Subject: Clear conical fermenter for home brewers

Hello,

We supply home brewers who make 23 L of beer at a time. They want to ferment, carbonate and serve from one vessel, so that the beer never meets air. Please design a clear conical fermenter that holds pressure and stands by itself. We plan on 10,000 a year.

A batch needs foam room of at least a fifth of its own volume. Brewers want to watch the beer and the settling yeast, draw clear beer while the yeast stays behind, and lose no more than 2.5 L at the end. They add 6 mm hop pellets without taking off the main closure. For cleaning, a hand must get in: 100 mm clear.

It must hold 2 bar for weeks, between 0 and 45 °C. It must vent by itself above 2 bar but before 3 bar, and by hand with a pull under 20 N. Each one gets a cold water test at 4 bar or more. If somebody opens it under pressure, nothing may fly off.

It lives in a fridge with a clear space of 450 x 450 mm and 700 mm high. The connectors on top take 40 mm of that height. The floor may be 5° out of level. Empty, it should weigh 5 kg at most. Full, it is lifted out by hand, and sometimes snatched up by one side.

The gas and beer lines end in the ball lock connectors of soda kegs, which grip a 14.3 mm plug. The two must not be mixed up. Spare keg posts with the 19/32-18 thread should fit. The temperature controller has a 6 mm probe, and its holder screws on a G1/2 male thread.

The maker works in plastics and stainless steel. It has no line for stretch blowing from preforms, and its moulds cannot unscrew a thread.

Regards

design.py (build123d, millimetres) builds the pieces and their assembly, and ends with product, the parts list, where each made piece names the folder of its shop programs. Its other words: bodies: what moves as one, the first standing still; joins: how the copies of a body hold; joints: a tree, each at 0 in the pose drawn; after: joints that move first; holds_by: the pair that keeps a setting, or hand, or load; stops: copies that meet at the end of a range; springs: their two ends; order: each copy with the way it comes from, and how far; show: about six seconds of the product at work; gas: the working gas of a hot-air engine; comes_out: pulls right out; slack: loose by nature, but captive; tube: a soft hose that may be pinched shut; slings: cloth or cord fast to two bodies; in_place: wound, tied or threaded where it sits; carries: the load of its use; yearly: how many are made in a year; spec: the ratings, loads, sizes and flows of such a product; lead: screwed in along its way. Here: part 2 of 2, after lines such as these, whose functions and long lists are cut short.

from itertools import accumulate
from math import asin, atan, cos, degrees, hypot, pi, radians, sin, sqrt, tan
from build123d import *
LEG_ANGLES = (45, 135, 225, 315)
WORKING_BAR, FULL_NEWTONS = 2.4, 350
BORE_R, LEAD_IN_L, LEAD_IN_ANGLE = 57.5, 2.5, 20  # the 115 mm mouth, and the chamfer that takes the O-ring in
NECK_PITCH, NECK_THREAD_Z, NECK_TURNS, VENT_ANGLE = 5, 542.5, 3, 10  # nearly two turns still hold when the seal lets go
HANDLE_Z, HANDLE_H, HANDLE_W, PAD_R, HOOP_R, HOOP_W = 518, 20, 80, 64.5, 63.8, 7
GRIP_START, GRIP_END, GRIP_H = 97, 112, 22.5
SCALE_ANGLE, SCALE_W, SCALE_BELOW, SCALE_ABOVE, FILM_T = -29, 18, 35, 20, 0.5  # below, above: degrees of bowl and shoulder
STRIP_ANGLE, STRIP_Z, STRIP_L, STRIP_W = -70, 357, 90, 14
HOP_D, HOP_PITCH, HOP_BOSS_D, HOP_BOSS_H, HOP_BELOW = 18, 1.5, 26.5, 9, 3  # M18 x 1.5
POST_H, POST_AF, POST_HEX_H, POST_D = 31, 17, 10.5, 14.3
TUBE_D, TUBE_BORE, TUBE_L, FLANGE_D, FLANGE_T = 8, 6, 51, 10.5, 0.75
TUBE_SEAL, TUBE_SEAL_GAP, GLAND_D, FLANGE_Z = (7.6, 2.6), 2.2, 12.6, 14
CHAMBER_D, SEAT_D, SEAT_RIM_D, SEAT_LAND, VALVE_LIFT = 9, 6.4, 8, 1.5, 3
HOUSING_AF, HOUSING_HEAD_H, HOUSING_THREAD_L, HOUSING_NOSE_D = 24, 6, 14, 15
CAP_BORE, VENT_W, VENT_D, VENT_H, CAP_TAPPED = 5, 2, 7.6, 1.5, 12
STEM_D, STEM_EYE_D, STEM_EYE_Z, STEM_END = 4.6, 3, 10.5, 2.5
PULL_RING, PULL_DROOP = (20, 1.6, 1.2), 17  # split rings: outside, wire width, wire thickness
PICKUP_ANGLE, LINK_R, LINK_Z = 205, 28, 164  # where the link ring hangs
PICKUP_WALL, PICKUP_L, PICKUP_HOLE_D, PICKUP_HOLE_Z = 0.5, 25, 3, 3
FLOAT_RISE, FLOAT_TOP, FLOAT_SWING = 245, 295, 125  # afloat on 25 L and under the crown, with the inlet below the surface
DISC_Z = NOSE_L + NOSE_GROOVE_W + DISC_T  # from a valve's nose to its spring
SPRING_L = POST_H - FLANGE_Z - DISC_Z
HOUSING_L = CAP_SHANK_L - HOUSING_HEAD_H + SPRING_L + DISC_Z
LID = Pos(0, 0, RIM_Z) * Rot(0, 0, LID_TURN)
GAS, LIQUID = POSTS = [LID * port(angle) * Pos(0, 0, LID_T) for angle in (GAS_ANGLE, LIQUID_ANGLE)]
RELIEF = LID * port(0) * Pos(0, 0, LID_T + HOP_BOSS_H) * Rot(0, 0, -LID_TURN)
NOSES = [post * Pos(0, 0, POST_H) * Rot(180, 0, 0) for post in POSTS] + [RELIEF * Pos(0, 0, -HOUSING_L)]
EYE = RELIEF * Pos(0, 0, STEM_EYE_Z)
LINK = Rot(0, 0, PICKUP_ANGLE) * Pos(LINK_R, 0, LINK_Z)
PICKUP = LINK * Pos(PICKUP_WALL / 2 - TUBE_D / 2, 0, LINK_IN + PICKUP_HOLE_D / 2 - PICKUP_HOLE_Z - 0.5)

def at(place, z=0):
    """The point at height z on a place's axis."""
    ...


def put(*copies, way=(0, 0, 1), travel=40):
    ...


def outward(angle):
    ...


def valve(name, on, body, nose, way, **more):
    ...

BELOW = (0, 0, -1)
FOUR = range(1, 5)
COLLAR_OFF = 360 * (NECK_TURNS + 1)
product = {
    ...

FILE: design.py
    "joints": [
        {"name": "lid", "type": "slide", "on": "stand", "moves": "lid", "at": at(LID), "axis": [0, 0, 1], "range": [0, 460],
         "comes_out": True, "after": {"collar": COLLAR_OFF}, "holds_by": "hand"},
        # The collar's thread runs on the neck; it is listed on the lid because it lifts off with it
        {"name": "collar", "type": "screw", "on": "lid", "moves": "collar", "at": at(LID), "axis": [0, 0, 1], "pitch": NECK_PITCH,
         "range": [0, COLLAR_OFF], "comes_out": True},
        # Its spring holds a poppet shut; the pin of the user's connector opens it and ends its travel
        valve("gas", "lid", "gas poppet", NOSES[0], -1, holds_by="load"),
        valve("liquid", "lid", "liquid poppet", NOSES[1], -1, holds_by="load"),
        {"name": "hop port", "type": "screw", "on": "lid", "moves": "relief valve", "at": at(RELIEF), "axis": [0, 0, 1], "pitch": HOP_PITCH,
         "range": [0, 7 * 360], "comes_out": True},
        valve("relief", "relief valve", "relief stem", NOSES[2], 1),
        {"name": "ring", "type": "hinge", "on": "relief stem", "moves": "pull ring", "at": at(EYE), "axis": [0, -1, 0],
         "range": [0, 180 + 2 * PULL_DROOP], "slack": True},
        {"name": "level", "type": "slide", "on": "lid", "moves": "pickup", "at": [0, 0, LINK_Z], "axis": [0, 0, 1],
         "range": [0, FLOAT_TOP], "holds_by": "load"},
        # The float's eye is linked in the ring, and swings every way until the float stands above it
        {"name": "float", "type": "hinge", "on": "pickup", "moves": "float", "at": at(LINK), "axis": outward(PICKUP_ANGLE - 90),
         "range": [0, FLOAT_SWING], "slack": True, "holds_by": "load"},
    ],
    "slings": [["Hose-1", "lid", "pickup"]],
    "stops": [{"joint": "relief", "at": VALVE_LIFT, "between": ["Relief stem-1", "Relief cap-1"]}],
    "springs": [{"copy": f"Valve spring-{k + 1}", "from": [body, at(NOSES[k], DISC_Z)], "to": [on, at(NOSES[k], DISC_Z + SPRING_L)]}
                for k, (body, on) in enumerate((("gas poppet", "lid"), ("liquid poppet", "lid"), ("relief stem", "relief valve")))],
    "order": [
        {"put": ["Base ring-1"]},
        put(*[f"Strut-{k}" for k in FOUR]), put("Cone ring-1"),
        *[put(f"Leg-{k}", way=outward(angle)) for k, angle in zip(FOUR, LEG_ANGLES)],
        put("Top ring-1"), put(*[f"Sleeve-{k}" for k in FOUR]),
        {"group": "tank", "steps": [
            {"put": ["Tank-1"]}, put("Neck-1"),
            put("Volume scale-1", way=outward(SCALE_ANGLE)), put("Thermometer-1", way=outward(STRIP_ANGLE))]},
        put("@tank", travel=320),
        {"group": "thermowell", "steps": [{"put": ["Thermowell tube-1"]}, put("Thermowell tip-1", way=BELOW), put("Thermowell nut-1")]},
        {"group": "float", "steps": [{"put": ["Float shell-2"]}, put("Float shell-1"), put("Float eye-1")]},
        {"group": "relief valve", "steps": [
            {"put": ["Relief stem-1"]}, put("Valve O-ring-3", way=BELOW), put("Valve spring-3"), put("Relief cap-1"),
            {"put": ["Pull ring-1"], "in_place": "wound"}, put("Relief housing-1", way=BELOW), put("Housing O-ring-1", way=BELOW)]},
        *[{"group": f"poppet {k}", "steps": [{"put": [f"Poppet-{k}"]}, put(f"Valve O-ring-{k}"), put(f"Valve spring-{k}", way=BELOW)]}
          for k in (1, 2)],
        {"group": "lid", "steps": [
            {"put": ["Post insert-1", "Post insert-2"]}, put("Lid-1", way=BELOW), put("@relief valve"),
            put("Dip tube O-ring-1", "Dip tube O-ring-2"), put("Dip tube-1", "Dip tube-2", travel=60),
            put("@poppet 1"), put("@poppet 2"), put("Gas post-1", "Liquid post-1"), put("Post O-ring-1", "Post O-ring-2"),
            put("Lid O-ring-1", way=BELOW), put("Thermowell O-ring-1", way=BELOW), put("@thermowell", way=BELOW),
            put("Hose-1", way=BELOW), put("Pickup tube-1", way=BELOW), put("Guide ring-1", way=BELOW, travel=60),
            put("@float", way=outward(PICKUP_ANGLE)), {"put": ["Link ring-1"], "in_place": "wound"}]},
        put("@lid", travel=470),
        {**put("Collar-1", travel=60), "lead": NECK_PITCH, "at": at(LID)},
    ],
    "show": [
        {"move": {"level": FLOAT_RISE, "float": FLOAT_SWING}, "seconds": 1.5},
        {"move": {"gas": VALVE_LIFT, "liquid": VALVE_LIFT}, "seconds": 0.6},
        {"move": {"level": 0, "float": 0}, "seconds": 1.5},
        {"move": {"gas": 0, "liquid": 0, "ring": 90 + PULL_DROOP}, "seconds": 0.8},
        {"move": {"relief": VALVE_LIFT}, "seconds": 0.6},
        {"move": {"relief": 0}, "seconds": 0.4},
        {"move": {"collar": COLLAR_OFF, "ring": 0}, "seconds": 1},
        {"move": {"lid": 100}, "seconds": 1},
    ],
    "carries": [{"on": ["Tank-1"], "newtons": FULL_NEWTONS}],
    "spec": {
        "size": [405, 405, 602],
        "celsius": [-2, 50],
        "mates": [["Lid-1", "G1/2"]],
        "loads": [{"in": "Tank-1", "bar": WORKING_BAR}, {"joint": "relief", "newtons": 30},
                  {"on": "Lid-1", "newtons": round(WORKING_BAR / 10 * pi * BORE_R**2), "way": [0, 0, 1]},
                  # the full tank on one finger rest, as when it is snatched up
                  {"on": "Neck-1", "newtons": FULL_NEWTONS, "way": [0, 0, 1], "at": [GRIP_START + 5, 0, HANDLE_Z + HANDLE_H / 2]}],
        "flows": [
            {"of": "carbon dioxide", "bar": WORKING_BAR, "in": at(GAS, POST_H - 0.3), "out": at(GAS, FLANGE_Z - TUBE_L + 2),
             "open": {"gas": VALVE_LIFT}, "shut": {"gas": 0}},
            {"of": "beer", "bar": WORKING_BAR, "in": at(PICKUP, 2 * PICKUP_HOLE_Z), "out": at(LIQUID, POST_H - 0.3),
             "open": {"liquid": VALVE_LIFT}, "shut": {"liquid": 0}},
            {"of": "carbon dioxide", "bar": WORKING_BAR, "in": at(RELIEF, 0.9 - HOUSING_L),
             "out": at(RELIEF * Pos(0, (VENT_D + STEM_D) / 4, 0), HOUSING_HEAD_H - 3),
             "open": {"relief": VALVE_LIFT}, "shut": {"relief": 0}},
        ],
    },
}
